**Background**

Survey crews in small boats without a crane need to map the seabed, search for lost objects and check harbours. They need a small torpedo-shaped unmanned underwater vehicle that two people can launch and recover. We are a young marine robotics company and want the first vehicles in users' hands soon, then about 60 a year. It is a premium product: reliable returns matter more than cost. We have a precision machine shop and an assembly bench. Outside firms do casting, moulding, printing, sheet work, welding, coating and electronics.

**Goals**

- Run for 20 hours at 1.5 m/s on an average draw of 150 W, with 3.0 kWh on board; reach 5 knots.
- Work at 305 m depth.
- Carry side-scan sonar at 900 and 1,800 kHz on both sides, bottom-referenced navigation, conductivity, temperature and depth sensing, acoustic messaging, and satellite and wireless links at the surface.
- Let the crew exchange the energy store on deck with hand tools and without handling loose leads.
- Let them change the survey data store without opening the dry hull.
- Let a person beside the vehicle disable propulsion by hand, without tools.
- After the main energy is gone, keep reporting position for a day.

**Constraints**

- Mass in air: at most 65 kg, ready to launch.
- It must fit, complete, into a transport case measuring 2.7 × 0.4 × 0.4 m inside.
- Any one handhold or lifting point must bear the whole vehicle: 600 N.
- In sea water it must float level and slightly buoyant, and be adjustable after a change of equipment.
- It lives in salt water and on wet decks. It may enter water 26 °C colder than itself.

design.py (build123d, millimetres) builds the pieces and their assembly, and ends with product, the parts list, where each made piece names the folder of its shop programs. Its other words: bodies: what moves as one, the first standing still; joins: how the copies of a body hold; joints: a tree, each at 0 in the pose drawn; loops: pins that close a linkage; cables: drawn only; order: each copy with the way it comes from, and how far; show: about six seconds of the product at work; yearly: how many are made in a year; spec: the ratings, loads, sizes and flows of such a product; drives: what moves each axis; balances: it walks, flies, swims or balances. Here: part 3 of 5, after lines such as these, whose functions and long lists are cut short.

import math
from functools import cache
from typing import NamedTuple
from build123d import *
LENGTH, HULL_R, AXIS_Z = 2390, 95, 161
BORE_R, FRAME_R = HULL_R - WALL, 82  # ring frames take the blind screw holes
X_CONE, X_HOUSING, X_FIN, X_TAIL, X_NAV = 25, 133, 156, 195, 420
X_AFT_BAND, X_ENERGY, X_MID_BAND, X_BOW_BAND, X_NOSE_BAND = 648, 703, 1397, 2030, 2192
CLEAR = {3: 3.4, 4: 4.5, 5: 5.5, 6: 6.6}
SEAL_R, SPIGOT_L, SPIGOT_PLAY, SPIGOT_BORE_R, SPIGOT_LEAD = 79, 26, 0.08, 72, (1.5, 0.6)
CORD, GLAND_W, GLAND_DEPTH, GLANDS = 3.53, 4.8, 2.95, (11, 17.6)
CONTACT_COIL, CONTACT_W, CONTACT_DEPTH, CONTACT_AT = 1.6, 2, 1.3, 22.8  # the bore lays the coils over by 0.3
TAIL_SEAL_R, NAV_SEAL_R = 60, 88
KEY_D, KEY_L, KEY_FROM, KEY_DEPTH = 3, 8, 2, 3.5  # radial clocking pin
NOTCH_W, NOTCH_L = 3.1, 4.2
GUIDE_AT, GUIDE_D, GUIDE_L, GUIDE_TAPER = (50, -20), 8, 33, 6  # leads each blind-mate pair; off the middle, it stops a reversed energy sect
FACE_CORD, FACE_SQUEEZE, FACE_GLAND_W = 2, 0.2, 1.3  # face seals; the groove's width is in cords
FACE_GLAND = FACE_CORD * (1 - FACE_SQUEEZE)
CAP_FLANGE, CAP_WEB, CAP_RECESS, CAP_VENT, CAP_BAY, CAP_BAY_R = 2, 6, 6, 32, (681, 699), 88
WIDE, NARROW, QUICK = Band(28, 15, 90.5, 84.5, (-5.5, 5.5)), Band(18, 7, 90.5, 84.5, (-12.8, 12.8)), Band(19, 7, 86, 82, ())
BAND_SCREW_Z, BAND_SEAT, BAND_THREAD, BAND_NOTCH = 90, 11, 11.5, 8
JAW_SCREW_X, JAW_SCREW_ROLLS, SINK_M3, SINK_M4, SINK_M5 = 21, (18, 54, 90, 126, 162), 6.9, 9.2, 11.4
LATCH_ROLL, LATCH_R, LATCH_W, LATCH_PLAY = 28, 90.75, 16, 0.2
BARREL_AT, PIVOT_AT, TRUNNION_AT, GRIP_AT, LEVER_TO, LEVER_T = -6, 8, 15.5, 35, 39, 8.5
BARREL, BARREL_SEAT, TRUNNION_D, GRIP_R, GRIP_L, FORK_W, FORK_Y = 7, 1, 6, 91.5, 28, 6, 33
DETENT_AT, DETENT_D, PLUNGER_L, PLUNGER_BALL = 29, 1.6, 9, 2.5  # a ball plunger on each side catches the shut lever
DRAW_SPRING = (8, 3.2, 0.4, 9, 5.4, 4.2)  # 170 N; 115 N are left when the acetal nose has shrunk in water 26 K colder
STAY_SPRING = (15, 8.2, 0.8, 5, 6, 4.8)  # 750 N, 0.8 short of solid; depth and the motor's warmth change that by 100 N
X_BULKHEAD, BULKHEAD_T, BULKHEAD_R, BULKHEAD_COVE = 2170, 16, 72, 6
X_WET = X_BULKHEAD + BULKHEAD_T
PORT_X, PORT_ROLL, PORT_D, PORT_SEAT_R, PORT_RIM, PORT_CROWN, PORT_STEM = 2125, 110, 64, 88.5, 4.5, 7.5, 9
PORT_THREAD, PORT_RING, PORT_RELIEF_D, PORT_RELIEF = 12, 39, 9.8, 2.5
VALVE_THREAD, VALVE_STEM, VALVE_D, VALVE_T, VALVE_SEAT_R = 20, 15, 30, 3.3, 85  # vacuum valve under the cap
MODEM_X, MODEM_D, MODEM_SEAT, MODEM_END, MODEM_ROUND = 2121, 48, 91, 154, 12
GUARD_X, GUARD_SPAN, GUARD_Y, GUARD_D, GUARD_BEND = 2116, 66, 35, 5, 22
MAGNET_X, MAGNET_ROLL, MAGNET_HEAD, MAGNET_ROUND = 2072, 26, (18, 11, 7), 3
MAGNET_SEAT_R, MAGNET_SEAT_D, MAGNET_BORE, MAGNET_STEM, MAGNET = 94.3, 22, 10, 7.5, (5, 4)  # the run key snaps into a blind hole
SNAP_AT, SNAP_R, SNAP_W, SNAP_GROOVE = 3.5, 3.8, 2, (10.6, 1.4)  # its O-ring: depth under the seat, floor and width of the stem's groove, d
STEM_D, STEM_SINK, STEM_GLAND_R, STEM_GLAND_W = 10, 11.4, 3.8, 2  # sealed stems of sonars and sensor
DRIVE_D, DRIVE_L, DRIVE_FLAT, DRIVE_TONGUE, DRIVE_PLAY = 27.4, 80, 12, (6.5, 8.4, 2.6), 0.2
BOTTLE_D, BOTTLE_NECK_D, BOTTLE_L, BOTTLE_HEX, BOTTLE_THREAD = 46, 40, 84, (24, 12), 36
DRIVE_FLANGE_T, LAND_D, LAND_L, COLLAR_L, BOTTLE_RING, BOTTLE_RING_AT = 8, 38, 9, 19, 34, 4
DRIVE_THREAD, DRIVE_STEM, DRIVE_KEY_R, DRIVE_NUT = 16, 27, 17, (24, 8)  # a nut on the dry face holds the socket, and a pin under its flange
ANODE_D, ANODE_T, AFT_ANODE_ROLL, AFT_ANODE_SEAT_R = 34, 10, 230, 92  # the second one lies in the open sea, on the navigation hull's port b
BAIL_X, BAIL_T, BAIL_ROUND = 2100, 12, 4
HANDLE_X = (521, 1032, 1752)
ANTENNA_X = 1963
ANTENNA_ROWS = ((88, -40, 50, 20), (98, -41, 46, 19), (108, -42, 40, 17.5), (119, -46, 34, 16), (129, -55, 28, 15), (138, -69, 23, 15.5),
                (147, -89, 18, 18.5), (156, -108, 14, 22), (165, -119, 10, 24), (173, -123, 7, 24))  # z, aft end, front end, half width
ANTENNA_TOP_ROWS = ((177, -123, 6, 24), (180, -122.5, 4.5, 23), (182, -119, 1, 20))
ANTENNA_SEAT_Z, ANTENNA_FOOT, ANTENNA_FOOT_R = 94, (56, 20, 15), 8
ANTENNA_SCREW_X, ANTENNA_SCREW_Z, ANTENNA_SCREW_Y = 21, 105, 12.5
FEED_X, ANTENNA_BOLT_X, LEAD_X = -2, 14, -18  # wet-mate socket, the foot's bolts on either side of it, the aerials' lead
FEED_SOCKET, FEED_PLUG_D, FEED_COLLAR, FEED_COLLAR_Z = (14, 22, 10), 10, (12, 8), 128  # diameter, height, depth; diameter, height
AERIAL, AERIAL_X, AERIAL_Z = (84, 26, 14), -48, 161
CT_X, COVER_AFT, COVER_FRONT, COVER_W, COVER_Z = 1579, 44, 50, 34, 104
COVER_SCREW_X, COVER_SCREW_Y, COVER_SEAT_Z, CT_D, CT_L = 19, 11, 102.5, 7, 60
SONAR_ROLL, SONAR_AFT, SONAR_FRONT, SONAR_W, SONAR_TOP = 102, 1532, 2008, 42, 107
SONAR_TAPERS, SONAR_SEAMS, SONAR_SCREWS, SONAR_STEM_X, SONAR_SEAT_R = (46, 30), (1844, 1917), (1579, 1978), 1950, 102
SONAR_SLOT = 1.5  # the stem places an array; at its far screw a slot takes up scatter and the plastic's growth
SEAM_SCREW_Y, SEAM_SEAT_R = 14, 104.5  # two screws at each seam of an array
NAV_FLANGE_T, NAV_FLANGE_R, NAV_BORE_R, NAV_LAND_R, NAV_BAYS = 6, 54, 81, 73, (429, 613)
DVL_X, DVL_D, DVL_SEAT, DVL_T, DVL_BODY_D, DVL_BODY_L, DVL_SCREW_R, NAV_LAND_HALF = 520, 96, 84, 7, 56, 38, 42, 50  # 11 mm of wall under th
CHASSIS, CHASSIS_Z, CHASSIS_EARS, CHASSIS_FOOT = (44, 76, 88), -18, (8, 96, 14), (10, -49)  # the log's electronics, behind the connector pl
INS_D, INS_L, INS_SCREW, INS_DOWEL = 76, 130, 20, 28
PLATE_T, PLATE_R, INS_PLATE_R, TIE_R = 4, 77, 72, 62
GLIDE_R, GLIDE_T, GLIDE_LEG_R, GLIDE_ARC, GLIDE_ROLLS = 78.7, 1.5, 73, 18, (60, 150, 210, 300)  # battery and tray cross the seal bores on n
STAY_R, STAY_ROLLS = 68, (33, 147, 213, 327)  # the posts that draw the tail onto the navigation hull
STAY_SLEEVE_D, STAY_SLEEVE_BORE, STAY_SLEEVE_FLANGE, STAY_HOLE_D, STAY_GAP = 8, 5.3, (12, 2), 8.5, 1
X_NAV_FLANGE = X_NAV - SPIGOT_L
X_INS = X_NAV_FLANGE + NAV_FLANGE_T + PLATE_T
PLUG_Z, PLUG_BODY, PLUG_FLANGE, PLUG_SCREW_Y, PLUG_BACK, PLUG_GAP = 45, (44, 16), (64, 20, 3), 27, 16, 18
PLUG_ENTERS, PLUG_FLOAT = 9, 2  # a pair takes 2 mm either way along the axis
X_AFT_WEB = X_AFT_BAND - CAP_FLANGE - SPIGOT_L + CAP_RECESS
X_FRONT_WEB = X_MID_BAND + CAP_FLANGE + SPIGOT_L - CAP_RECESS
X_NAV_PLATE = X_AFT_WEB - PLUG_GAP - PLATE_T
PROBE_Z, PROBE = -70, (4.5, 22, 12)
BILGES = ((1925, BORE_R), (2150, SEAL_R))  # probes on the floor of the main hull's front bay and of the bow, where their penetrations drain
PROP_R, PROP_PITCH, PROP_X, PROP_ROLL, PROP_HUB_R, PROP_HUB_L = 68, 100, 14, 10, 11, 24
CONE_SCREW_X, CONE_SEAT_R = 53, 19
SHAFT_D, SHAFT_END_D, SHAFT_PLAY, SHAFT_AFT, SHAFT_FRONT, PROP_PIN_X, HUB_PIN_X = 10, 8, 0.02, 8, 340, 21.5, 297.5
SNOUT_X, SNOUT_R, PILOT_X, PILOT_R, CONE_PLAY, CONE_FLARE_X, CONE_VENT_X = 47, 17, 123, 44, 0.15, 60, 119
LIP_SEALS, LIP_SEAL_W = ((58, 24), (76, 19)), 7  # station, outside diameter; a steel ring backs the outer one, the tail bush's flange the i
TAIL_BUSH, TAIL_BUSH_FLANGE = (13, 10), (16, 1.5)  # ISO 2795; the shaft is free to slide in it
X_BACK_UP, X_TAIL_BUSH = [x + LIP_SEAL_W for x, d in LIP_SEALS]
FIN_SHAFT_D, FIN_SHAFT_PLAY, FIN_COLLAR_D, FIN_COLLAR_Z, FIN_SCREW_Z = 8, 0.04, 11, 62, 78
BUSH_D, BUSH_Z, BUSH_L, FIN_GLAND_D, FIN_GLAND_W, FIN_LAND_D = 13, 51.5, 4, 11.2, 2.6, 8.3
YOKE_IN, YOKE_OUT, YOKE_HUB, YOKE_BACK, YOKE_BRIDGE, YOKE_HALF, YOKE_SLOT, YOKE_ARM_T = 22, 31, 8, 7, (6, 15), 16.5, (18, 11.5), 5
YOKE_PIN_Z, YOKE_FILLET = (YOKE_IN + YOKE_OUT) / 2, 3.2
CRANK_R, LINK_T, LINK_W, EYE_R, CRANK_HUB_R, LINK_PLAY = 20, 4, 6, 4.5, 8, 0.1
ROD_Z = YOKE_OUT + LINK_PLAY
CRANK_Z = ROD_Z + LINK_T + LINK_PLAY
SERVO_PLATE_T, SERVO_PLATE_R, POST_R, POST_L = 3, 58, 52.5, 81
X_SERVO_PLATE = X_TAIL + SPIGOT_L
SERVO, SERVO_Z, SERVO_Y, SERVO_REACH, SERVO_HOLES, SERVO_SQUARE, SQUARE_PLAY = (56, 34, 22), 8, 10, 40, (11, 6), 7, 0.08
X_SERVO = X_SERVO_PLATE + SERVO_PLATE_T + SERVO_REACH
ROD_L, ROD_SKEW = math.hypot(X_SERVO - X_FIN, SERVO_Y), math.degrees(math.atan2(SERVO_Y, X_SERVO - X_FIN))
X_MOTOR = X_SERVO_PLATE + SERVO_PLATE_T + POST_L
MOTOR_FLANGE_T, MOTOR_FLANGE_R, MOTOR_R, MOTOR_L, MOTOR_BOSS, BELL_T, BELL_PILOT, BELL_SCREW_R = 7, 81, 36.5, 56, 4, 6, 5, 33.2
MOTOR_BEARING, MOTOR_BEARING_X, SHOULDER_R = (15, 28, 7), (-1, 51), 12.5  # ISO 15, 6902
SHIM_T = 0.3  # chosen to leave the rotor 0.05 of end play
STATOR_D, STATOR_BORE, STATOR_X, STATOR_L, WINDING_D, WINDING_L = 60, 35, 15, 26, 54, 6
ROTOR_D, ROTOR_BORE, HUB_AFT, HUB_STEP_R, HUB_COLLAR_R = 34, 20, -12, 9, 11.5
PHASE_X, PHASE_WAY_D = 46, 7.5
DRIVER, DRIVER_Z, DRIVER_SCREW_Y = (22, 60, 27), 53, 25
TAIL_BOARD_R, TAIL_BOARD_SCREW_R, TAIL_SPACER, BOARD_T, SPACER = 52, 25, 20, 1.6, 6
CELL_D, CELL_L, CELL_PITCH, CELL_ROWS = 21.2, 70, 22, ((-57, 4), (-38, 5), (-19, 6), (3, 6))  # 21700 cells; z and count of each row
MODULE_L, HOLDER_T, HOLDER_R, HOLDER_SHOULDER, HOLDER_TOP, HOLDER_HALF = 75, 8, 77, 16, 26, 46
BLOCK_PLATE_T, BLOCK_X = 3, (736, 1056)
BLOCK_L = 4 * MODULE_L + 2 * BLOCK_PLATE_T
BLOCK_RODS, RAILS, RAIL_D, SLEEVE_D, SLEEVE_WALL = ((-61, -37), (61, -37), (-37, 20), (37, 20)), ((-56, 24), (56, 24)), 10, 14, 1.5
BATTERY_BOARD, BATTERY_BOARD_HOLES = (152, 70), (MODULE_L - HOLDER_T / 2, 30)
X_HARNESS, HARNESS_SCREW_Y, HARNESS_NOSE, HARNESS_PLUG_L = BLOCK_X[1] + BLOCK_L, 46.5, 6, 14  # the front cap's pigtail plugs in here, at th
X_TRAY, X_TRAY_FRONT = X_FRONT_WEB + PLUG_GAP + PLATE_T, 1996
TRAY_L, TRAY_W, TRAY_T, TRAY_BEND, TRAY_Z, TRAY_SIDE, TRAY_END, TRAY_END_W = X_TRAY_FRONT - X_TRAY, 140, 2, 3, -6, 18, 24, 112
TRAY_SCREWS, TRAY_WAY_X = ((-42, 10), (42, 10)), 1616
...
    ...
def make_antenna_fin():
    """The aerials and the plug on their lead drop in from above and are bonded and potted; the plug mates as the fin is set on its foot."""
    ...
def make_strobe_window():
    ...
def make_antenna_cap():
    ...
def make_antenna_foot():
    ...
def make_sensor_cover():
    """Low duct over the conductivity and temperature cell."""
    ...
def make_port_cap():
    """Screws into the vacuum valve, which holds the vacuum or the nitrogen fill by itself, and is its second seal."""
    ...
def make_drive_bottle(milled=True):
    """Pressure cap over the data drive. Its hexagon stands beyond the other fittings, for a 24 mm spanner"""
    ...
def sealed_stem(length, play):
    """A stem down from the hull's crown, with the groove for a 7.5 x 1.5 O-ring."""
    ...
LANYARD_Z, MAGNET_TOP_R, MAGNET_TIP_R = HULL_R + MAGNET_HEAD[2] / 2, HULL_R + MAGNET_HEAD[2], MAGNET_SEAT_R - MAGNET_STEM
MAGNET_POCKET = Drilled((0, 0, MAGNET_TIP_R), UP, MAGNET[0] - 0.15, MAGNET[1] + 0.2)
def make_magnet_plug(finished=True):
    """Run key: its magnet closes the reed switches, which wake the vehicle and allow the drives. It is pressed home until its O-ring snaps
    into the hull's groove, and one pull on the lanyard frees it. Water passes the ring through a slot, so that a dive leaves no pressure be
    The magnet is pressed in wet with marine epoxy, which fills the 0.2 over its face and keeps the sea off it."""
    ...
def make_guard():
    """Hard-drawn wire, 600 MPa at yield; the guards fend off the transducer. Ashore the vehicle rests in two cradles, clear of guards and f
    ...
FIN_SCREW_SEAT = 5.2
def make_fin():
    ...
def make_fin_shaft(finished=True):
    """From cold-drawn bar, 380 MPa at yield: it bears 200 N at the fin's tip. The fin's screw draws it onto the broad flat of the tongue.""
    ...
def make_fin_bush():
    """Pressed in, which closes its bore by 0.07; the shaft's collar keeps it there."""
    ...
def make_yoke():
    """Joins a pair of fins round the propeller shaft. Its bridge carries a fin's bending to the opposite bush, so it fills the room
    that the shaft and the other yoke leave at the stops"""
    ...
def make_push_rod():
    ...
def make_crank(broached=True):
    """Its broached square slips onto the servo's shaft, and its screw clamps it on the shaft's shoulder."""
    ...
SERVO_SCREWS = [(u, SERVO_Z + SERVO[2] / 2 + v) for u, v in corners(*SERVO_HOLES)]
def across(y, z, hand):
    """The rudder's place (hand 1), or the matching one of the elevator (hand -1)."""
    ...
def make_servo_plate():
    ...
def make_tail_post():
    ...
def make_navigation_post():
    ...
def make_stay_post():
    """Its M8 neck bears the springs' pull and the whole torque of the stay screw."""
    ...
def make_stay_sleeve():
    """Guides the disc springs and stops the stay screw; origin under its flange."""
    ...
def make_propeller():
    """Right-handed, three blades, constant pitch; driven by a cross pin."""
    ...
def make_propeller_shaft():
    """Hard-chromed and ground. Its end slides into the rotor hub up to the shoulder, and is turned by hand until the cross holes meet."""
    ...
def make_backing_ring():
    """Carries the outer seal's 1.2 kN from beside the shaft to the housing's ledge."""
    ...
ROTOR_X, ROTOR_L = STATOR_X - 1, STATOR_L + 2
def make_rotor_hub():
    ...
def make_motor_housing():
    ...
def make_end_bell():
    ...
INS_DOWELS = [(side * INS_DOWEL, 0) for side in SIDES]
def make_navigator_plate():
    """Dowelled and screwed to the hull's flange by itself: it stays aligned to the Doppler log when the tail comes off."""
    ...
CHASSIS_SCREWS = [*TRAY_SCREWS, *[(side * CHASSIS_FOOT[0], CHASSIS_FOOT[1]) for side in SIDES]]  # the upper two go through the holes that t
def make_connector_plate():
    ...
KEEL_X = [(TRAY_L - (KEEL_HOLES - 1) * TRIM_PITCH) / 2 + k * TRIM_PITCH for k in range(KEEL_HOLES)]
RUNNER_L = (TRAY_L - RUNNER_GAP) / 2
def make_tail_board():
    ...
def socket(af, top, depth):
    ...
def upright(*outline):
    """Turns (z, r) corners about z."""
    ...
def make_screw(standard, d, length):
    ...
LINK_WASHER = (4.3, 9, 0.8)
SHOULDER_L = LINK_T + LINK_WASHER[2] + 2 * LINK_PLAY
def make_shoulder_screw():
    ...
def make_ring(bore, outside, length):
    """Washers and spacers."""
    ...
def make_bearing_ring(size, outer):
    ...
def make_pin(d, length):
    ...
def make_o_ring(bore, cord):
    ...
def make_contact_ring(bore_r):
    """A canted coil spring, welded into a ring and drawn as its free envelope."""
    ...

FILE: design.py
def make_lip_seal(outside):
    """Its open side and its spring face the sea."""
    r, lip = outside / 2, SHAFT_D / 2 - 0.15
    with BuildPart() as seal:
        upright((0, r), (LIP_SEAL_W, r), (LIP_SEAL_W, lip + 0.8), (3, lip + 0.8), (2, lip), (1, lip + 0.8), (1, lip + 2.4), (5.2, lip + 2.4), (5.2, r - 1.6), (0, r - 1.6))
    return seal.part


def make_tail_bush():
    (d, length), (flange_d, flange_t) = TAIL_BUSH, TAIL_BUSH_FLANGE
    r, bore_r = d / 2 + 0.015, SHAFT_D / 2 + 0.01
    with BuildPart() as bush:
        upright((0, bore_r), (0, flange_d / 2), (flange_t, flange_d / 2), (flange_t, r), Broken(length, r, 0.3), Broken(length, bore_r, 0.3))
    return bush.part


def make_spring_stack(outside, bore, thickness, count, free, fitted):
    """An odd number of disc springs in series: the first stands on its rim, the last ends at its bore."""
    r, inner, step, flat = outside / 2, bore / 2, fitted / count, 0.5
    outward, inward = [(0, r), (thickness, r)], [(0, r - flat), (step - thickness, inner)]
    for z in [k * step for k in range(1, count, 2)]:
        outward += [(z, inner + flat), (z + step - thickness, r), (z + step + thickness, r)]
        inward += [(z + thickness, inner), (z + step, r - flat), (z + 2 * step - thickness, inner)]
    with BuildPart() as stack:
        upright(*outward, (fitted, inner + flat), (fitted, inner), *inward[::-1])
    return stack.part


def make_ball_plunger():
    """Its ball is pushed in by 0.2 and sits in the lever's hole, whose edge lies at z = 0."""
    r, nose = PLUNGER_BALL / 2, LATCH_PLAY + 0.1
    with BuildPart() as plunger:
        upright((nose, 0), Broken(nose, 2, 0.4), Broken(nose + PLUNGER_L, 2, 0.4), (nose + PLUNGER_L, 0))
        with Locations((0, 0, math.sqrt(r**2 - (DETENT_D / 2) ** 2))):
            Sphere(r)
        socket(2, nose + PLUNGER_L, 1.5)
    return plunger.part


def make_edge_strip(opening, wall):
    """Lines a window in a plate that lies from z = 0 up."""
    with BuildPart() as strip:
        extrude(opening, wall, dir=UP)
        extrude(offset(opening, 1.5, mode=Mode.PRIVATE), 1, dir=DOWN)
        extrude(offset(opening, -1, mode=Mode.PRIVATE), 2 * wall, both=True, mode=Mode.SUBTRACT)
    return strip.part


def make_stator():
    with BuildPart() as stator:
        inner, wound = STATOR_BORE / 2, WINDING_D / 2
        revolve(section((0, inner), (0, inner + 1), Broken(-WINDING_L, inner + 1, 2), Broken(-WINDING_L, wound, 2), (0, wound), Broken(0, STATOR_D / 2), (STATOR_L, STATOR_D / 2), (STATOR_L, wound),
                        Broken(STATOR_L + WINDING_L, wound, 2), Broken(STATOR_L + WINDING_L, inner + 1, 2), (STATOR_L, inner + 1), (STATOR_L, inner)), Axis.X)
    return stator.part


def make_rotor():
    with BuildPart() as rotor:
        revolve(section(Broken(0, ROTOR_BORE / 2), (0, ROTOR_D / 2), (ROTOR_L, ROTOR_D / 2), Broken(ROTOR_L, ROTOR_BORE / 2)), Axis.X)
    return rotor.part


def make_servo_case():
    with BuildPart() as case:
        with Locations((-SERVO_REACH, 0, SERVO_Z)):
            Box(*SERVO, align=(Align.MIN, Align.CENTER, Align.MIN))
        fillet(case.edges().filter_by(Axis.Z).group_by(Axis.X)[-1], 8)
        rod((0, 0, SERVO_Z + SERVO[2]), DOWN, 12.1, 8, Mode.SUBTRACT)
        for y, z in SERVO_SCREWS:
            rod((-SERVO_REACH, y, z), FORE, 3, 7, Mode.SUBTRACT)
    return case.part


def make_servo_output():
    with BuildPart() as output:
        rod((0, 0, CRANK_Z), DOWN, 12, CRANK_Z - SERVO_Z - SERVO[2] + 7.9)
        with Locations((0, 0, CRANK_Z)):
            Box(SERVO_SQUARE, SERVO_SQUARE, LINK_T - 0.2, align=BASE)
        rod((0, 0, CRANK_Z + LINK_T), DOWN, 3, 10, Mode.SUBTRACT)
    return output.part


def make_motor_driver():
    with BuildPart() as driver:
        Box(DRIVER[0], DRIVER[1] - 20, DRIVER[2], align=(Align.MIN, Align.CENTER, Align.CENTER))
        Box(4, DRIVER[1], DRIVER[2], align=(Align.MIN, Align.CENTER, Align.CENTER))
        drill([Drilled((0, side * DRIVER_SCREW_Y, 0), FORE, CLEAR[3], 4) for side in SIDES])
    return driver.part


def make_leak_probe():
    with BuildPart() as probe:
        with Locations((0, 0, -0.5)):
            Box(*PROBE, align=(Align.MIN, Align.CENTER, Align.CENTER))
        drill([Drilled((0, 0, 0), FORE, CLEAR[3], PROBE[0])])
    return probe.part

def make_cell_module():
    with BuildPart() as module:
        with BuildSketch(Plane.YZ, Plane.YZ.offset(MODULE_L - HOLDER_T)):
            Circle(HOLDER_R)
            with Locations((0, HOLDER_SHOULDER)):
                Rectangle(2 * HOLDER_R, HOLDER_R, align=(Align.CENTER, Align.MIN), mode=Mode.SUBTRACT)
            Rectangle(2 * HOLDER_HALF, HOLDER_TOP, align=(Align.CENTER, Align.MIN))
            with Locations(*BLOCK_RODS):
                Circle(CLEAR[4] / 2, mode=Mode.SUBTRACT)
        extrude(amount=HOLDER_T)
        with BuildSketch(Plane.YZ.offset((MODULE_L - CELL_L) / 2)):
            with Locations(*[((k - (count - 1) / 2) * CELL_PITCH, z) for z, count in CELL_ROWS for k in range(count)]):
                Circle(CELL_D / 2)
        extrude(amount=CELL_L)
        for u, y in MODULE_INSERTS:
            rod((u, y, HOLDER_TOP), DOWN, 3, 8, Mode.SUBTRACT)
    return module.part


def make_reserve_pack():
    """Its ears are as thick as a trim weight, and take the same screws."""
    half = (RESERVE_HOLES[1] - RESERVE_HOLES[0]) * TRIM_PITCH / 2
    with BuildPart() as pack:
        Box(*RESERVE, align=BASE)
        fillet(pack.edges().filter_by(Axis.Z), 3)
        with BuildSketch():
            SlotCenterToCenter(2 * half, RESERVE_EAR_W)
            with Locations((-half, 0), (half, 0)):
                Circle(CLEAR[4] / 2, mode=Mode.SUBTRACT)
        extrude(amount=TRIM[2])
    return pack.part


MODULE_INSERTS = [(MODULE_L / 2 + u, y) for u, y in corners((MODULE_L - HOLDER_T) / 2, BATTERY_BOARD_HOLES[1])]


def connector_body(screw_y, nose):
    with BuildPart() as body:
        with BuildSketch(Plane.YZ):
            RectangleRounded(PLUG_FLANGE[0] + 2 * (screw_y - PLUG_SCREW_Y), PLUG_FLANGE[1], 3)
            with Locations((-screw_y, 0), (screw_y, 0)):
                Circle(CLEAR[3] / 2, mode=Mode.SUBTRACT)
        extrude(amount=PLUG_FLANGE[2])
        with BuildSketch(Plane.YZ.offset(-PLUG_BACK)):
            RectangleRounded(*PLUG_BODY, 3.5)
        extrude(amount=PLUG_BACK + nose)
    return body.part


def connector_insert(x, play=0):
    with BuildSketch() as insert:
        RectangleRounded(PLUG_BODY[0] - 4 - 2 * play, PLUG_BODY[1] - 4 - 2 * play, 2)
    return Plane.YZ.offset(x) * insert.sketch


def make_connector(plug):
    """Half of a blind-mate pair; it stands on its flange and mates along +x. Neither shoulder nor tip bottoms: the hull's faces are the stop."""
    shoulder = PLUG_FLANGE[2]
    mouth_x, length = PLUG_GAP - shoulder - PLUG_FLOAT, PLUG_ENTERS + PLUG_FLOAT
    with BuildPart() as half:
        add(connector_body(PLUG_SCREW_Y, shoulder if plug else mouth_x))
        if plug:
            extrude(connector_insert(shoulder, 0.2), length, dir=FORE)
            chamfer(half.edges().group_by(Axis.X)[-1], 1)
        else:
            extrude(connector_insert(mouth_x), length, dir=AFT, mode=Mode.SUBTRACT)
    return half.part


def make_harness_socket():
    with BuildPart() as half:
        add(connector_body(HARNESS_SCREW_Y, HARNESS_NOSE))
        extrude(connector_insert(HARNESS_NOSE), PLUG_ENTERS + 0.5, dir=AFT, mode=Mode.SUBTRACT)
        rod((0, 0, 0), AFT, 3, 12, Mode.SUBTRACT)
    return half.part


def make_harness_plug():
    """A jack screw locks it; its lead leaves the hood downward."""
    with BuildPart() as half:
        with BuildSketch(Plane.YZ.offset(HARNESS_NOSE)):
            RectangleRounded(*PLUG_BODY, 3.5)
        extrude(amount=HARNESS_PLUG_L)
        extrude(connector_insert(HARNESS_NOSE, 0.1), PLUG_ENTERS, dir=AFT)
        rod((HARNESS_NOSE + HARNESS_PLUG_L, 0, 0), AFT, CLEAR[3], HARNESS_PLUG_L + PLUG_ENTERS, Mode.SUBTRACT)
    return half.part


@cache
def make_card_stack(lower):
    """Two cards on a heat spreader. An upper stack's screws go through the deck into the lower one."""
    length = 2 * UNIT_HOLES[0] - 10
    with BuildPart() as stack:
        Box(*UNIT, 8 if lower else 3, align=BASE)
        Box(length - 8, UNIT[1] - 16, UNIT_H - 4, align=BASE)
        with Locations((0, 0, 14), (0, 0, UNIT_H - 8)):
            Box(length, UNIT[1], BOARD_T, align=BASE)
        with GridLocations(0, 7, 1, 5):
            Box(length - 40, 2.5, UNIT_H + 2, align=BASE)
        with Locations(*corners(*UNIT_HOLES)):
            Cylinder(2 if lower else CLEAR[4] / 2, 8, align=BASE, mode=Mode.SUBTRACT)
    return stack.part


def make_navigator():
    with BuildPart() as navigator:
        revolve(section((0, 0), (0, INS_D / 2), Broken(INS_L, INS_D / 2, 4), (INS_L, 0)), Axis.X)
        for y, z in corners(INS_SCREW, INS_SCREW):
            rod((0, y, z), FORE, 4, 10, Mode.SUBTRACT)
        for side in SIDES:
            rod((0, side * INS_DOWEL, 0), FORE, 3.06, 5, Mode.SUBTRACT)
    return navigator.part


def face_gland(bore, cord=FACE_CORD):
    """Corners of the groove for a face O-ring, outward along z = 0."""
    depth, outer = cord * (1 - FACE_SQUEEZE), bore / 2 + FACE_GLAND_W * cord
    return [(0, bore / 2), (depth, bore / 2), (depth, outer), (0, outer)]


DVL_RING = DVL_BODY_D + 4


def make_doppler_log():
    with BuildPart() as log:
        upright((-DVL_BODY_L, 0), Broken(-DVL_BODY_L, DVL_BODY_D / 2, 1), (0, DVL_BODY_D / 2), *face_gland(DVL_RING), (0, DVL_D / 2), Broken(DVL_T, DVL_D / 2, 1), (DVL_T, 0))
        for u, y in DVL_SCREWS:
            rod((u, y, 0), UP, CLEAR[4], DVL_T, Mode.SUBTRACT)
            rod((u, y, DVL_T - 2.5), UP, 8, DVL_T, Mode.SUBTRACT)
    return log.part


def make_doppler_electronics():
    """Transmitter, receivers and processor of the log, in a shielded chassis; origin on the hull's axis, at the face that it stands on."""
    aft_of = (Align.MAX, Align.CENTER, Align.CENTER)
    with BuildPart() as chassis:
        with Locations((0, 0, CHASSIS_Z)):
            Box(*CHASSIS, align=aft_of)
        fillet(chassis.edges().filter_by(Axis.X), 6)
        with Locations((0, 0, TRAY_SCREWS[0][1])):
            Box(*CHASSIS_EARS, align=aft_of)
        for y, z in CHASSIS_SCREWS:
            rod((0, y, z), AFT, 4, CHASSIS_EARS[0], Mode.SUBTRACT)
    return chassis.part


def make_bulkhead_fitting(thread, stem, d, length, edge):
    """A unit that screws through a pressure wall and seals on its face."""
    with BuildPart() as fitting:
        upright((-stem, 0), Broken(-stem, thread / 2, 1), *face_gland(thread)[1:], (0, d / 2), (length - edge, d / 2), Arc(length, d / 2 - edge, edge), (length, 0))
    return fitting.part


def make_relief_valve():
    """Drawn shut: the poppet lies between the inlet and the outlet holes."""
    with BuildPart() as valve:
        add(make_bulkhead_fitting(16, BULKHEAD_T, 26, 22, 2))
        rod((0, 0, 8), DOWN, 10, 8 + BULKHEAD_T, Mode.SUBTRACT)
        for way in (FORE, PORT):
            rod(Vector(0, 0, 14) - Vector(way) * 13, way, 6, 26, Mode.SUBTRACT)
    return valve.part


def make_vacuum_valve():
    """Drawn shut: the pump's adapter screws in and lifts the poppet at the floor of its thread."""
    with BuildPart() as valve:
        add(make_bulkhead_fitting(VALVE_THREAD, VALVE_STEM, VALVE_D, VALVE_T, 0.5))
        rod((0, 0, VALVE_T), DOWN, PORT_THREAD, PORT_STEM + 1, Mode.SUBTRACT)
        rod((0, 0, -VALVE_STEM), UP, 6, 5, Mode.SUBTRACT)
    return valve.part


def make_anode():
    with BuildPart() as anode:
        upright((0, 0), (0, ANODE_D / 2), Broken(ANODE_T, ANODE_D / 2, 3), (ANODE_T, 0))
        drill([Drilled((0, 0, ANODE_T), DOWN, CLEAR[5], ANODE_T, sink=SINK_M5)])
    return anode.part


def make_antenna_socket():
    d, height, depth = FEED_SOCKET
    with BuildPart() as body:
        upright((-12, 0), Broken(-12, 5, 0.8), *face_gland(10, 1.5)[1:], (0, 8), (10, 8), (10, d / 2), (height, d / 2),
                Broken(height, FEED_PLUG_D / 2, 1), (height - depth, FEED_PLUG_D / 2), (height - depth, 0))
    return body.part


def make_antenna_plug():
    """Origin under its collar."""
    tip = ANTENNA_SEAT_Z + FEED_SOCKET[1] - FEED_SOCKET[2] + 1 - FEED_COLLAR_Z
    with BuildPart() as plug:
        upright((tip, 0), Broken(tip, FEED_PLUG_D / 2, 1), (0, FEED_PLUG_D / 2), (0, FEED_COLLAR[0] / 2), Broken(FEED_COLLAR[1], FEED_COLLAR[0] / 2, 2), (FEED_COLLAR[1], 0))
    return plug.part


def drive_outline(play=0):
    """Round, with a flat that keys the drive."""
    with BuildSketch() as outline:
        Circle(DRIVE_D / 2 + play)
        with Locations((0, DRIVE_FLAT + play)):
            Rectangle(DRIVE_D, DRIVE_D, align=(Align.CENTER, Align.MIN), mode=Mode.SUBTRACT)
    return outline.sketch


def make_data_drive():
    """It pulls out of its socket when the bottle is off."""
    with BuildPart() as drive:
        extrude(drive_outline(), DRIVE_L, dir=UP)
        chamfer(drive.edges().filter_by(Plane.XY), 1)
        Box(*DRIVE_TONGUE[1:], DRIVE_TONGUE[0], align=(Align.CENTER, Align.CENTER, Align.MAX))
    return drive.part


def make_drive_socket():
    """Sealed in itself, so that the hull stays shut with the bottle off. Its keyed sleeve guides the drive for 12 mm before the tongue enters."""
    r, floor, groove, top = LAND_D / 2 - 0.05, LAND_D / 2 - FACE_GLAND, FACE_GLAND_W * FACE_CORD / 2, DRIVE_FLANGE_T + COLLAR_L
    ring, land = DRIVE_FLANGE_T + BOTTLE_RING_AT, DRIVE_FLANGE_T + LAND_L
    with BuildPart() as body:
        upright((-DRIVE_STEM, 0), Broken(-DRIVE_STEM, DRIVE_THREAD / 2, 1), *face_gland(DRIVE_THREAD)[1:], (0, BOTTLE_D / 2), (DRIVE_FLANGE_T, BOTTLE_D / 2), (DRIVE_FLANGE_T, r),
                (ring - groove, r), (ring - groove, floor), (ring + groove, floor), (ring + groove, r), (land, r), (land, BOTTLE_THREAD / 2), Broken(top, BOTTLE_THREAD / 2, 1), (top, 0))
        extrude(Pos(0, 0, DRIVE_FLANGE_T) * drive_outline(DRIVE_PLAY), COLLAR_L, dir=UP, mode=Mode.SUBTRACT)
        chamfer(body.faces().sort_by(Axis.Z)[-1].inner_wires()[0].edges(), 1.5)
        with Locations((0, 0, DRIVE_FLANGE_T)):
            Box(*DRIVE_TONGUE[1:], DRIVE_TONGUE[0] + 0.5, align=(Align.CENTER, Align.CENTER, Align.MAX), mode=Mode.SUBTRACT)
        rod((DRIVE_KEY_R, 0, 0), UP, NOTCH_W, KEY_L - KEY_DEPTH + 0.6, Mode.SUBTRACT)
    return body.part


def make_socket_nut():
    af, high = DRIVE_NUT
    with BuildPart() as nut:
        with BuildSketch():
            RegularPolygon(af / 2, 6, major_radius=False)
            Circle(DRIVE_THREAD / 2, mode=Mode.SUBTRACT)
        extrude(amount=high)
        revolve(Rot(0, -90, 0) * section((0, 0), Broken(0, af / 2 + 2, 2), Broken(high, af / 2 + 2, 2), (high, 0)), Axis.Z, mode=Mode.INTERSECT)
    return nut.part


def make_locator():
    with BuildPart() as beacon:
        upright((-6.5, 0), Broken(-6.5, 2.5, 0.5), (0, 2.5), (0, 16.5), Broken(75, 16.5, 2), (75, 0))
    return beacon.part


def make_ct_sensor():
    with BuildPart() as sensor:
        rod((-CT_L / 2, 0, HULL_R + CT_D / 2), FORE, CT_D, CT_L)
        with Locations((0, 0, HULL_R)):
            Box(16, STEM_D + 0.6, CT_D, align=BASE)
        sealed_stem(HULL_R - FRAME_R, 0.06)
        rod((-CT_L / 2, 0, HULL_R + CT_D / 2), FORE, CT_D - 3, CT_L, Mode.SUBTRACT)
    return sensor.part


SEAM_SCREWS = [(x - SONAR_STEM_X, side * SEAM_SCREW_Y, SEAM_SEAT_R) for x in SONAR_SEAMS for side in SIDES]


def make_sonar_array():
    """Origin on the hull's axis, at the cable stem."""
    low = HULL_R - 12

    def row(x, share):
        with BuildSketch() as cut:
            top = HULL_R - 1 + (SONAR_TOP - HULL_R + 1) * share
            with Locations((0, low)):
                RectangleRounded(SONAR_W * share, top - low, 7 * share, align=(Align.CENTER, Align.MIN))
        return Plane.YZ.offset(x - SONAR_STEM_X) * cut.sketch

    aft, front = SONAR_AFT + SONAR_TAPERS[0], SONAR_FRONT - SONAR_TAPERS[1]
    taper = ((0, 1), (0.3, 0.96), (0.6, 0.79), (0.85, 0.5), (1, 0.18))
    with BuildPart() as array:
        extrude(row(aft, 1), front - aft, dir=FORE)
        loft([row(aft - SONAR_TAPERS[0] * u, share) for u, share in taper])
        loft([row(front + SONAR_TAPERS[1] * u, share) for u, share in taper])
        with BuildSketch(*[Plane.YZ.offset(x - SONAR_STEM_X) for x in SONAR_SEAMS]):
            with Locations((0, low)):
                Rectangle(2 * SONAR_W, SONAR_W, align=(Align.CENTER, Align.MIN))
                RectangleRounded(SONAR_W - 3, SONAR_TOP - low - 1.5, 6, align=(Align.CENTER, Align.MIN), mode=Mode.SUBTRACT)
        extrude(amount=1, both=True, mode=Mode.SUBTRACT)
        saddle()
        sealed_stem(HULL_R - FRAME_R, 0.06)
        far, near = [x - SONAR_STEM_X for x in SONAR_SCREWS]
        for z, d in ((low, CLEAR[4]), (SONAR_SEAT_R, 8)):
            rod((near, 0, z), UP, d, SONAR_W, Mode.SUBTRACT)
            with BuildSketch(Plane((far, 0, z))):
                SlotCenterToCenter(SONAR_SLOT, d)
            extrude(amount=SONAR_W, mode=Mode.SUBTRACT)
        for seat in SEAM_SCREWS:
            rod(seat, UP, 6.4, SONAR_W, Mode.SUBTRACT)
            rod(seat, DOWN, 3, 7, Mode.SUBTRACT)
    return array.part


def make_aerials():
    with BuildPart() as aerials:
        extrude(Pos(0, 0, AERIAL_Z) * aerial_plan(), AERIAL[2], dir=UP)
    return aerials.part


def make_potting():
    """Poured under vacuum to the top of the window, and the cap is laid into it wet: no air is left in the head, so the sea only squeezes it"""
    with BuildPart() as resin:
        extrude(Pos(0, 0, FEED_COLLAR_Z) * lead_well_plan(), ANTENNA_ROWS[-1][0] - FEED_COLLAR_Z, dir=UP)
        extrude(Pos(0, 0, AERIAL_Z) * aerial_plan(0.3), ANTENNA_TOP_ROWS[0][0] - AERIAL_Z, dir=UP)
        extrude(Pos(0, 0, AERIAL_Z) * aerial_plan(), AERIAL[2], dir=UP, mode=Mode.SUBTRACT)
        add(Pos(FEED_X, 0, FEED_COLLAR_Z) * make_antenna_plug(), mode=Mode.SUBTRACT)
    return resin.part


def make_reed_switch():
    """It lies 7 mm off the magnet's axis, where the field runs along its blades."""
    with BuildPart() as switch:
        with Locations((7, 0, SEAL_R - 5)):
            Box(24, 8, 6, align=BASE)
        rod((-20, 0, 0), FORE, 2 * SEAL_R, 40, Mode.INTERSECT)
    return switch.part


# ================================================================ places
def at(x, roll=0):
    return Pos(x, 0, AXIS_Z) * Rot(roll, 0, 0)


def stand(point, outward):
    """Sets a part's z axis along outward; the point is measured from the hull's axis."""
    return at(0) * Location(Plane(origin=point, z_dir=outward))


def over(hole, rise, origin=0):
    """The seat of a screw that goes into this hole."""
    return stand(Vector(hole.at) + (origin, 0, 0) - Vector(hole.along) * rise, -Vector(hole.along))


def on_wall(x, places, outward):
    return [stand((x, *p), outward) for p in places]


HANDS = (1, -1)  # rudder, elevator


def steer(hand, x, y, z):
    """A place in the linkage of the rudder or the elevator."""
    return at(x, 45 - 45 * hand) * Pos(0, hand * y, z)


def turned(hand):
    return Rot(0, 0, 90 - 90 * hand)


LINK_PINS = [steer(hand, x, y + CRANK_R, z + SHOULDER_L) for hand in HANDS for x, y, z in ((X_FIN, 0, YOKE_OUT), (X_SERVO, SERVO_Y, ROD_Z + LINK_T))]
WIDE_HALVES = [at(x, roll) for x in (X_AFT_BAND, X_MID_BAND) for roll in (0, 180)]
NARROW_HALVES = [at(X_BOW_BAND, roll) for roll in (0, 180)]
LATCH_ROLLS = (LATCH_ROLL, LATCH_ROLL + 180)
LATCHES = [at(X_NOSE_BAND, roll) for roll in LATCH_ROLLS]
DRAW_ROLL = (BARREL_AT + TRUNNION_AT) / 2
BARRELS, TRUNNIONS = [[latch * Pos(0, *polar(LATCH_R, roll)) * Rot(DRAW_ROLL, 0, 0) for latch in LATCHES] for roll in (BARREL_AT, TRUNNION_AT)]
DRAW_SEATS = [barrel * Pos(0, BARREL / 2 - BARREL_SEAT, 0) * Rot(-90, 0, 0) for barrel in BARRELS]
BAND_SCREW_PLACES = [half * Pos(x, -BAND_SEAT, BAND_SCREW_Z) * Rot(90, 0, 0) for band, halves in ((WIDE, WIDE_HALVES), (NARROW, NARROW_HALVES)) for half in halves for x in band.screws]
SPIGOTS = [(X_AFT_BAND - CAP_FLANGE, -1), (X_ENERGY, 1), (X_MID_BAND - CAP_FLANGE, -1), (X_MID_BAND + CAP_FLANGE, 1), (X_BOW_BAND, -1)]
KEYS = [*AFT_CAP_KEYS, *FRONT_CAP_KEYS, *BOW_KEYS, HOUSING_KEY, NAV_KEY, DRIVE_KEY]
STEMS = [at(MAGNET_X, MAGNET_ROLL), at(CT_X), at(SONAR_STEM_X, SONAR_ROLL), at(SONAR_STEM_X, -SONAR_ROLL)]
X_BELL = X_MOTOR + MOTOR_L
X_TAIL_BOARD = X_BELL + BELL_T + TAIL_SPACER
X_FLANGE = X_MOTOR + MOTOR_FLANGE_T
X_STAY_SLEEVE = X_NAV_FLANGE + NAV_FLANGE_T + STAY_SPRING[-1]
X_PLATES = (X_NAV_PLATE, X_TRAY - PLATE_T, X_TRAY_FRONT)
PLUGS = [(X_NAV_PLATE + PLATE_T, 1), (X_TRAY - PLATE_T, -1)]
SOCKETS = [(X_AFT_WEB, -1), (X_FRONT_WEB, 1)]
VENTS = [stand((x, 0, 0), (way, 0, 0)) for x, way in SOCKETS]
BLOCK_FACES = [(x + u, way) for x in BLOCK_X for u, way in ((0, -1), (BLOCK_L, 1))]
TRAY_FACES = [(X_TRAY - PLATE_T, -1), (X_TRAY_FRONT + PLATE_T, 1)]
PROBES = [(X_FLANGE, 1), TRAY_FACES[0], PLUGS[0], BLOCK_FACES[0], BLOCK_FACES[-1]]  # tail, main and navigation section, both ends of the battery
BILGE_Z = [-math.sqrt(r**2 - (PROBE[2] / 2) ** 2) for x, r in BILGES]
BILGE_PROBES = [at(x) * Location(Plane((0, -0.5, z), UP, STARBOARD)) for (x, r), z in zip(BILGES, BILGE_Z)]
ANODE_HOLES = [ANODE_HOLE, AFT_ANODE_HOLE]
KEEL_TOP = KEEL_Z + KEEL_T / 2
KEEL_TRIM_SCREWS = [X_TRAY + KEEL_X[k] for k in [*[first + hole for first in KEEL_TRIM for hole in (0, 1)], *RESERVE_HOLES]]
X_RESERVE = sum(KEEL_TRIM_SCREWS[-2:]) / 2
RUNNERS = [at(X_TRAY + u) * turned(side) for u in (RUNNER_L / 2, TRAY_L - RUNNER_L / 2) for side in SIDES]
TRIM_PLACES = [at(X_TRAY + KEEL_X[k] + TRIM_PITCH / 2) * Pos(0, 0, KEEL_TOP) for k in KEEL_TRIM]
DECK_Z, BATTERY_BOARD_Z = TRAY_Z + TRAY_T, HOLDER_TOP + SPACER
BATTERY_SCREWS = [(x + BLOCK_L / 2 + u, y) for x in BLOCK_X for u, y in corners(*BATTERY_BOARD_HOLES)]
BLOCK_ROD_L = BLOCK_L + 12
X_BEARINGS = [X_MOTOR + x for x in MOTOR_BEARING_X]

# Every screw and stud but those of the anodes is set with medium thread locker, as are the socket's nut and the fittings' stems,
# which the standard names leave out
SCREWS = {
    "Band screw": ("ISO4762", 4, 20), "Jaw screw": ("ISO10642", 3, 8), "Draw screw": ("ISO4762", 3, 45), "Handle screw": ("ISO7380", 4, 10),
    "Bail screw": ("ISO7380", 5, 12), "Cover screw": ("ISO7380", 3, 14), "Foot screw": ("ISO4762", 4, 20), "Antenna screw": ("ISO7380", 3, 10),
    "Sonar screw": ("ISO7380", 4, 14), "Log screw": ("ISO7380", 4, 10), "Cone screw": ("ISO4762", 3, 6), "Fin screw": ("ISO10642", 3, 8),
    "Propeller screw": ("ISO4762", 4, 10), "Servo screw": ("ISO4762", 3, 8), "Crank screw": ("ISO4762", 3, 8), "Motor screw": ("ISO10642", 5, 16),
    "Bell screw": ("ISO4762", 3, 12), "Driver screw": ("ISO4762", 3, 10), "Probe screw": ("ISO4762", 3, 8), "Tail board screw": ("ISO4762", 3, 30),
    "Navigator screw": ("ISO4762", 4, 12), "Plate screw": ("ISO4762", 5, 12), "Rail screw": ("ISO4762", 5, 16), "Connector screw": ("ISO4762", 3, 8),
    "Tray screw": ("ISO4762", 4, 12), "Stack screw": ("ISO4762", 4, 12), "Power board screw": ("ISO4762", 3, 16), "Trim screw": ("ISO10642", 4, 25),
    "Battery board screw": ("ISO4762", 3, 14), "Anode screw": ("ISO10642", 5, 16), "Stay screw": ("ISO4762", 5, 25), "Guide screw": ("ISO4762", 4, 12),
    "Keel screw": ("ISO4762", 3, 12), "Harness screw": ("ISO4762", 3, 12), "Jack screw": ("ISO4762", 3, 30), "Port screw": ("ISO7380", 3, 6), "Seam screw": ("ISO7380", 3, 6),
    "Chassis screw": ("ISO4762", 4, 10)}
O_RINGS = {
    "Hull O-ring": (152, CORD), "Tail O-ring": (114, CORD), "Navigation O-ring": (170, CORD), "Fin O-ring": (8, 2), "Stem O-ring": (7.5, 1.5),
    "Port O-ring": (PORT_RING, FACE_CORD), "Log O-ring": (DVL_RING, FACE_CORD), "Fitting O-ring": (16, FACE_CORD), "Depth O-ring": (12, FACE_CORD),
    "Vent O-ring": (CAP_VENT, FACE_CORD), "Antenna O-ring": (10, 1.5), "Valve O-ring": (VALVE_THREAD, FACE_CORD), "Bottle O-ring": (BOTTLE_RING, FACE_CORD)}
# Free bores of the joints' rings, AS568-257, -245 and -260. They are drawn as fitted, stretched onto the floors of their grooves,
# so that none hangs out of a level spigot as it enters
FREE_BORES = {"Hull O-ring": 148.82, "Tail O-ring": 110.72, "Navigation O-ring": 164.69}
GROOVED_D = 3.03  # 3 mm grooved pins, by standard and length; their ridges stand 0.15 proud and are drawn as one plain size
PINS = {"Clocking pin": (8741, KEY_L), "Yoke pin": (8740, 14), "Hub pin": (8740, 14), "Drive pin": (8743, 16), "Latch pin": (8741, 14), "Grip pin": (8743, GRIP_L), "Navigator dowel": (8741, 8)}


def screws(name, places):
    return [place * make_screw(*SCREWS[name]) for place in places]


def o_rings(name, places):
    return [place * make_o_ring(*O_RINGS[name]) for place in places]


def pins(name, places):
    """Each pin is placed by its middle."""
    return [place * Pos(0, 0, -PINS[name][1] / 2) * make_pin(GROOVED_D, PINS[name][1]) for place in places]


def copies(piece, places):
    return [place * piece for place in places]


def glides(faces):
    return [at(x, roll) * turned(way) for x, way in faces for roll in GLIDE_ROLLS]


def glands(x, way):
    return [stand((x + way * g, 0, 0), FORE) for g in GLANDS]


def contact_groove(x, way):
    return stand((x + way * CONTACT_AT, 0, 0), FORE)


if __name__ == "__main__":
    assembly = Compound(children=[
        at(X_ENERGY) * make_energy_hull(),  # Energy hull-1
        at(X_MID_BAND) * make_main_hull(),  # Main hull-1
        at(X_BOW_BAND) * make_bow_hull(),  # Bow hull-1
        at(X_NOSE_BAND) * make_nose(),  # Nose-1
        at(X_NAV) * make_navigation_hull(),  # Navigation hull-1
        at(X_TAIL) * make_tail_cone(),  # Tail cone-1
        at(X_FIN) * make_fin_housing(),  # Fin housing-1
        at(X_CONE) * make_end_cone(),  # End cone-1
        at(X_AFT_BAND) * make_aft_cap(),  # Aft cap-1
        at(X_MID_BAND) * make_front_cap(),  # Front cap-1
        *o_rings("Hull O-ring", [place for x, way in SPIGOTS for place in glands(x, way)]),  # Hull O-ring
        *o_rings("Tail O-ring", glands(X_TAIL, 1)),  # Tail O-ring
        *o_rings("Navigation O-ring", glands(X_NAV, -1)),  # Navigation O-ring
        *copies(make_contact_ring(SEAL_R), [contact_groove(x, way) for x, way in SPIGOTS]),  # Hull contact ring
        contact_groove(X_TAIL, 1) * make_contact_ring(TAIL_SEAL_R),  # Tail contact ring-1
        contact_groove(X_NAV, -1) * make_contact_ring(NAV_SEAL_R),  # Navigation contact ring-1
        *pins("Clocking pin", [over(key, KEY_L / 2 - KEY_DEPTH) for key in KEYS]),  # Clocking pin
        *copies(make_wide_band(), WIDE_HALVES),  # Wide band
        *copies(make_jaw(), [half * Rot(0, flip, 0) for half in WIDE_HALVES for flip in (0, 180)]),  # Jaw
        *screws("Jaw screw", [half * Rot(roll, 0, 0) * Pos(side * JAW_SCREW_X, 0, HULL_R - 0.09) for half in WIDE_HALVES for side in SIDES for roll in JAW_SCREW_ROLLS]),  # Jaw screw
        *copies(make_narrow_band(), NARROW_HALVES),  # Narrow band
        *screws("Band screw", BAND_SCREW_PLACES),  # Band screw
        *copies(make_nose_band(), LATCHES),  # Nose band
        *copies(make_latch_lever(), LATCHES),  # Latch lever
        *copies(make_latch_barrel(), BARRELS),  # Latch barrel
        *copies(make_latch_trunnion(), TRUNNIONS),  # Latch trunnion
        *copies(make_spring_stack(*DRAW_SPRING), DRAW_SEATS),  # Draw spring
        *screws("Draw screw", [seat * Pos(0, 0, DRAW_SPRING[-1]) for seat in DRAW_SEATS]),  # Draw screw
        *copies(make_ball_plunger(), [latch * Pos(side * LEVER_HALF, *polar(LATCH_R, DETENT_AT)) * Rot(0, side * 90, 0) for latch in LATCHES for side in SIDES]),  # Ball plunger
        *pins("Latch pin", [latch * Pos(side * (QUICK.half - 7), *polar(LATCH_R, roll)) * Rot(0, 90, 0) for latch in LATCHES for roll in (PIVOT_AT, 180 + BARREL_AT) for side in SIDES]),  # Latch pin
        *pins("Grip pin", [latch * Pos(0, *polar(GRIP_R, GRIP_AT)) * Rot(0, 90, 0) for latch in LATCHES]),  # Grip pin
        *copies(make_handle(), map(at, HANDLE_X)),  # Handle
        *screws("Handle screw", [over(hole, 0, x) for x in HANDLE_X for hole in HANDLE_HOLES]),  # Handle screw
        at(BAIL_X) * make_bail(),  # Bail-1
        *screws("Bail screw", [over(hole, 0, BAIL_X) for hole in BAIL_EAR_HOLES]),  # Bail screw

        over(FEED_HOLE, 0) * make_antenna_socket(),  # Antenna socket-1
        *o_rings("Antenna O-ring", [over(FEED_HOLE, 0.6)]),  # Antenna O-ring
        at(ANTENNA_X) * Pos(0, 0, ANTENNA_SEAT_Z) * make_antenna_foot(),  # Antenna foot-1
        *screws("Foot screw", [over(hole, ANTENNA_FOOT[2]) for hole in ANTENNA_HOLES]),  # Foot screw
        at(ANTENNA_X) * make_antenna_fin(),  # Antenna fin-1
        at(ANTENNA_X) * make_aerials(),  # Aerials-1
        over(FEED_HOLE, FEED_COLLAR_Z - ANTENNA_SEAT_Z) * make_antenna_plug(),  # Antenna plug-1
        at(ANTENNA_X) * make_strobe_window(),  # Strobe window-1
        at(ANTENNA_X) * make_potting(),  # Potting-1
        at(ANTENNA_X) * make_antenna_cap(),  # Antenna cap-1
        *screws("Antenna screw", [stand((ANTENNA_X + u, y, ANTENNA_SCREW_Z), (0, y, 0)) for u, y in corners(ANTENNA_SCREW_X, ANTENNA_SCREW_Y)]),  # Antenna screw
        at(CT_X) * make_ct_sensor(),  # CT sensor-1
        at(CT_X) * make_sensor_cover(),  # Sensor cover-1
        *screws("Cover screw", [stand((*hole.at[:2], COVER_SEAT_Z), UP) for hole in COVER_HOLES]),  # Cover screw
        *copies(make_sonar_array(), STEMS[2:]),  # Sonar array
        *screws("Sonar screw", [at(x, side * SONAR_ROLL) * Pos(0, 0, SONAR_SEAT_R) for side in (1, -1) for x in SONAR_SCREWS]),  # Sonar screw
        *screws("Seam screw", [array * Pos(seat) for array in STEMS[2:] for seat in SEAM_SCREWS]),  # Seam screw
        *o_rings("Stem O-ring", [*[place * Pos(0, 0, HULL_R - 4) for place in STEMS[1:]], STEMS[0] * Pos(0, 0, MAGNET_SEAT_R - SNAP_AT)]),  # Stem O-ring
        STEMS[0] * make_magnet_plug(),  # Magnet plug-1
        STEMS[0] * Pos(0, 0, MAGNET_TIP_R + MAGNET_POCKET.depth - MAGNET[1]) * make_pin(*MAGNET),  # Magnet-1
        STEMS[0] * make_reed_switch(),  # Reed switch-1
        at(PORT_X, PORT_ROLL) * Pos(0, 0, PORT_SEAT_R) * Rot(0, -90, 0) * make_port_cap(),  # Port cap-1
        *o_rings("Port O-ring", [at(PORT_X, PORT_ROLL) * Pos(0, 0, PORT_SEAT_R - FACE_GLAND / 2)]),  # Port O-ring
        over(VALVE_HOLE, 0) * make_vacuum_valve(),  # Vacuum valve-1
        *o_rings("Valve O-ring", [over(VALVE_HOLE, FACE_GLAND / 2)]),  # Valve O-ring
        *screws("Port screw", [over(hole, 0) for hole in PORT_SCREW_HOLES]),  # Port screw
        over(DRIVE_HOLE, 0) * make_drive_socket(),  # Drive socket-1
        stand((X_BULKHEAD, 0, 0), AFT) * make_socket_nut(),  # Socket nut-1
        over(DRIVE_HOLE, DRIVE_FLANGE_T) * make_data_drive(),  # Data drive-1
        *o_rings("Bottle O-ring", [over(DRIVE_HOLE, DRIVE_FLANGE_T + BOTTLE_RING_AT)]),  # Bottle O-ring
        at(X_WET + DRIVE_FLANGE_T) * make_drive_bottle(),  # Drive bottle-1
        over(MODEM_HOLE, 0) * make_bulkhead_fitting(16, MODEM_SEAT - SEAL_R, MODEM_D, MODEM_END - MODEM_SEAT, MODEM_ROUND),  # Modem transducer-1
        *copies(make_guard(), [at(GUARD_X) * Pos(0, side * GUARD_Y, 0) for side in SIDES]),  # Guard
        over(SHORE_HOLE, 0) * make_bulkhead_fitting(16, BULKHEAD_T, 28, 55, 3),  # Shore socket-1
        over(RELIEF_HOLE, 0) * make_relief_valve(),  # Relief valve-1
        over(DEPTH_HOLE, 0) * make_bulkhead_fitting(12, BULKHEAD_T, 22, 25, 2),  # Depth sensor-1
        *o_rings("Fitting O-ring", [over(hole, FACE_GLAND / 2) for hole in (MODEM_HOLE, SHORE_HOLE, RELIEF_HOLE, DRIVE_HOLE)]),  # Fitting O-ring
        *o_rings("Depth O-ring", [over(DEPTH_HOLE, FACE_GLAND / 2)]),  # Depth O-ring
        over(LOCATOR_HOLE, 0) * make_locator(),  # Locator beacon-1
        *copies(make_anode(), [over(hole, 0) for hole in ANODE_HOLES]),  # Anode
        *screws("Anode screw", [over(hole, ANODE_T - 0.1) for hole in ANODE_HOLES]),  # Anode screw
        # propeller drive
        at(0, PROP_ROLL) * make_propeller(),  # Propeller-1
        at(SHAFT_AFT, PROP_ROLL) * make_propeller_shaft(),  # Propeller shaft-1
        *pins("Drive pin", [at(PROP_PIN_X, PROP_ROLL)]),  # Drive pin
        *screws("Propeller screw", [stand((4.5, 0, 0), AFT)]),  # Propeller screw
        stand((LIP_SEALS[0][0], 0, 0), FORE) * make_lip_seal(LIP_SEALS[0][1]),  # Outer lip seal-1
        stand((LIP_SEALS[1][0], 0, 0), FORE) * make_lip_seal(LIP_SEALS[1][1]),  # Inner lip seal-1
        at(X_BACK_UP) * make_backing_ring(),  # Backing ring-1
        stand((X_TAIL_BUSH, 0, 0), FORE) * make_tail_bush(),  # Tail bush-1
        *copies(make_screw("ISO7380", 4, 5), [over(hole, 0) for hole in OIL_HOLES]),  # Oil screw
        *screws("Cone screw", [over(hole, CONE_SEAT_R - SNOUT_R) for hole in SNOUT_HOLES]),  # Cone screw
        at(X_MOTOR) * make_motor_housing(),  # Motor housing-1
        at(X_MOTOR + STATOR_X) * make_stator(),  # Stator-1
        at(X_MOTOR + ROTOR_X) * make_rotor(),  # Rotor-1
        at(X_MOTOR, PROP_ROLL) * make_rotor_hub(),  # Rotor hub-1
        *pins("Hub pin", [at(HUB_PIN_X, PROP_ROLL)]),  # Hub pin
        *copies(make_bearing_ring(MOTOR_BEARING, True), [stand((x, 0, 0), FORE) for x in X_BEARINGS]),  # Motor bearing outer
        *copies(make_bearing_ring(MOTOR_BEARING, False), [stand((x, 0, 0), FORE) for x in X_BEARINGS]),  # Motor bearing inner
        stand((X_BEARINGS[0] - SHIM_T, 0, 0), FORE) * make_ring(20, 27.9, SHIM_T),  # Shim-1
        stand((X_MOTOR + PHASE_X, 0, MOTOR_R), DOWN) * make_edge_strip(Circle(PHASE_WAY_D / 2), 6),  # Cable bush-1
        at(X_BELL) * make_end_bell(),  # End bell-1
        *screws("Bell screw", on_wall(X_BELL + BELL_T, circle_of(BELL_SCREW_R, 45), FORE)),  # Bell screw
        *screws("Motor screw", on_wall(X_FLANGE - 0.1, circle_of(POST_R, 0), FORE)),  # Motor screw
        at(X_FLANGE) * Pos(0, 0, DRIVER_Z) * make_motor_driver(),  # Motor driver-1
        *screws("Driver screw", on_wall(X_FLANGE + 4, [(side * DRIVER_SCREW_Y, DRIVER_Z) for side in SIDES], FORE)),  # Driver screw
        at(0) * Location(Plane((X_TAIL_BOARD + BOARD_T, 0, 0), STARBOARD, AFT)) * make_tail_board(),  # Tail board-1
        *copies(make_ring(3.2, 6, TAIL_SPACER), on_wall(X_BELL + BELL_T, circle_of(TAIL_BOARD_SCREW_R, 0), FORE)),  # Long spacer
        *screws("Tail board screw", on_wall(X_TAIL_BOARD + BOARD_T, circle_of(TAIL_BOARD_SCREW_R, 0), FORE)),  # Tail board screw
        *copies(make_leak_probe(), [at(x) * Pos(0, 0, PROBE_Z) * turned(way) for x, way in PROBES] + BILGE_PROBES),  # Leak probe
        *screws("Probe screw", [stand((x + way * PROBE[0], 0, PROBE_Z), (way, 0, 0)) for x, way in PROBES[:3]]),  # Probe screw
        # rudder and elevator
        *copies(make_fin(), [at(X_FIN, roll) for roll in FIN_ROLLS]),  # Fin
        *copies(make_fin_shaft(), [at(X_FIN, roll) for roll in FIN_ROLLS]),  # Fin shaft
        *screws("Fin screw", [at(X_FIN, roll) * Pos(0, -FIN_SCREW_SEAT, FIN_SCREW_Z) * Rot(90, 0, 0) for roll in FIN_ROLLS]),  # Fin screw
        *copies(make_fin_bush(), [at(X_FIN, roll) * Pos(0, 0, BUSH_Z) for roll in FIN_ROLLS]),  # Fin bush
        *o_rings("Fin O-ring", [at(X_FIN, roll) * Pos(0, 0, BUSH_Z - FIN_GLAND_W / 2) for roll in FIN_ROLLS]),  # Fin O-ring
        *pins("Yoke pin", on_wall(X_FIN, circle_of(YOKE_PIN_Z, 0), FORE)),  # Yoke pin
        *copies(make_yoke(), [steer(hand, X_FIN, 0, 0) * turned(hand) for hand in HANDS]),  # Yoke
        *copies(make_push_rod(), [steer(hand, X_FIN, CRANK_R, ROD_Z) * Rot(0, 0, hand * ROD_SKEW) for hand in HANDS]),  # Push rod
        *copies(make_shoulder_screw(), LINK_PINS),  # Shoulder screw
        *copies(make_ring(*LINK_WASHER), [pin * Pos(0, 0, -LINK_WASHER[2]) for pin in LINK_PINS]),  # Link washer
        *copies(make_crank(), [steer(hand, X_SERVO, SERVO_Y, CRANK_Z) * turned(hand) for hand in HANDS]),  # Crank
        *copies(make_ring(3.2, 9, 0.8), [steer(hand, X_SERVO, SERVO_Y, CRANK_Z + LINK_T) for hand in HANDS]),  # Crank washer
        *screws("Crank screw", [steer(hand, X_SERVO, SERVO_Y, CRANK_Z + LINK_T + 0.8) for hand in HANDS]),  # Crank screw
        *copies(make_servo_case(), [steer(hand, X_SERVO, SERVO_Y, 0) for hand in HANDS]),  # Servo case
        *copies(make_servo_output(), [steer(hand, X_SERVO, SERVO_Y, 0) for hand in HANDS]),  # Servo output
        at(X_SERVO_PLATE) * make_servo_plate(),  # Servo plate-1
        *screws("Servo screw", on_wall(X_SERVO_PLATE, [across(SERVO_Y + y, z, hand) for hand in HANDS for y, z in SERVO_SCREWS], AFT)),  # Servo screw
        *copies(make_tail_post(), [at(X_MOTOR - POST_L, roll) * Pos(0, 0, POST_R) for roll in FIN_ROLLS]),  # Tail post
        *copies(make_stay_post(), [at(X_FLANGE, roll) * Pos(0, 0, STAY_R) for roll in STAY_ROLLS]),  # Stay post
        *copies(make_spring_stack(*STAY_SPRING), on_wall(X_NAV_FLANGE + NAV_FLANGE_T, STAYS, FORE)),  # Stay spring
        *copies(make_stay_sleeve(), [at(X_STAY_SLEEVE) * Pos(0, *p) for p in STAYS]),  # Stay sleeve
        *screws("Stay screw", on_wall(X_STAY_SLEEVE + STAY_SLEEVE_FLANGE[1], STAYS, FORE)),  # Stay screw
        # navigation section
        at(X_INS - PLATE_T) * make_navigator_plate(),  # Navigator plate-1
        at(X_INS) * make_navigator(),  # Inertial navigator-1
        *pins("Navigator dowel", on_wall(X_INS, INS_DOWELS, FORE) + on_wall(X_INS - PLATE_T, PLATE_DOWELS, AFT)),  # Navigator dowel
        *screws("Navigator screw", on_wall(X_INS - PLATE_T, corners(INS_SCREW, INS_SCREW), AFT)),  # Navigator screw
        *copies(make_navigation_post(), [at(X_INS, 45 + roll) * Pos(0, 0, TIE_R) for roll in FIN_ROLLS]),  # Navigation post
        at(DVL_X, 180) * Pos(0, 0, DVL_SEAT) * make_doppler_log(),  # Doppler log-1
        *o_rings("Log O-ring", [stand((DVL_X, 0, -DVL_SEAT - FACE_GLAND / 2), DOWN)]),  # Log O-ring
        *screws("Log screw", [over(hole, DVL_T - 2.5) for hole in DVL_HOLES]),  # Log screw
        at(X_NAV_PLATE) * make_doppler_electronics(),  # Doppler electronics-1
        *screws("Chassis screw", on_wall(X_NAV_PLATE + PLATE_T, CHASSIS_SCREWS, FORE)),  # Chassis screw
        *copies(make_connector_plate(), map(at, X_PLATES)),  # Connector plate
        *screws("Plate screw", on_wall(X_NAV_PLATE + PLATE_T, circle_of(TIE_R, 45), FORE) + on_wall(X_TRAY_FRONT, circle_of(TIE_R, 45), AFT)),  # Plate screw
        *copies(make_connector(True), [at(x) * Pos(0, 0, PLUG_Z) * turned(way) for x, way in PLUGS]),  # Blind-mate plug
        *copies(make_connector(False), [at(x) * Pos(0, 0, PLUG_Z) * turned(way) for x, way in SOCKETS]),  # Blind-mate socket
        *screws("Connector screw", [stand((x + way * PLUG_FLANGE[2], side * PLUG_SCREW_Y, PLUG_Z), (way, 0, 0)) for x, way in PLUGS + SOCKETS for side in SIDES]),  # Connector screw
        *copies(make_guide_pin(), [at(x) * Pos(0, *GUIDE_AT) * turned(way) for x, way in PLUGS]),  # Guide pin
        *screws("Guide screw", [stand((x - way * PLATE_T, *GUIDE_AT), (-way, 0, 0)) for x, way in PLUGS]),  # Guide screw
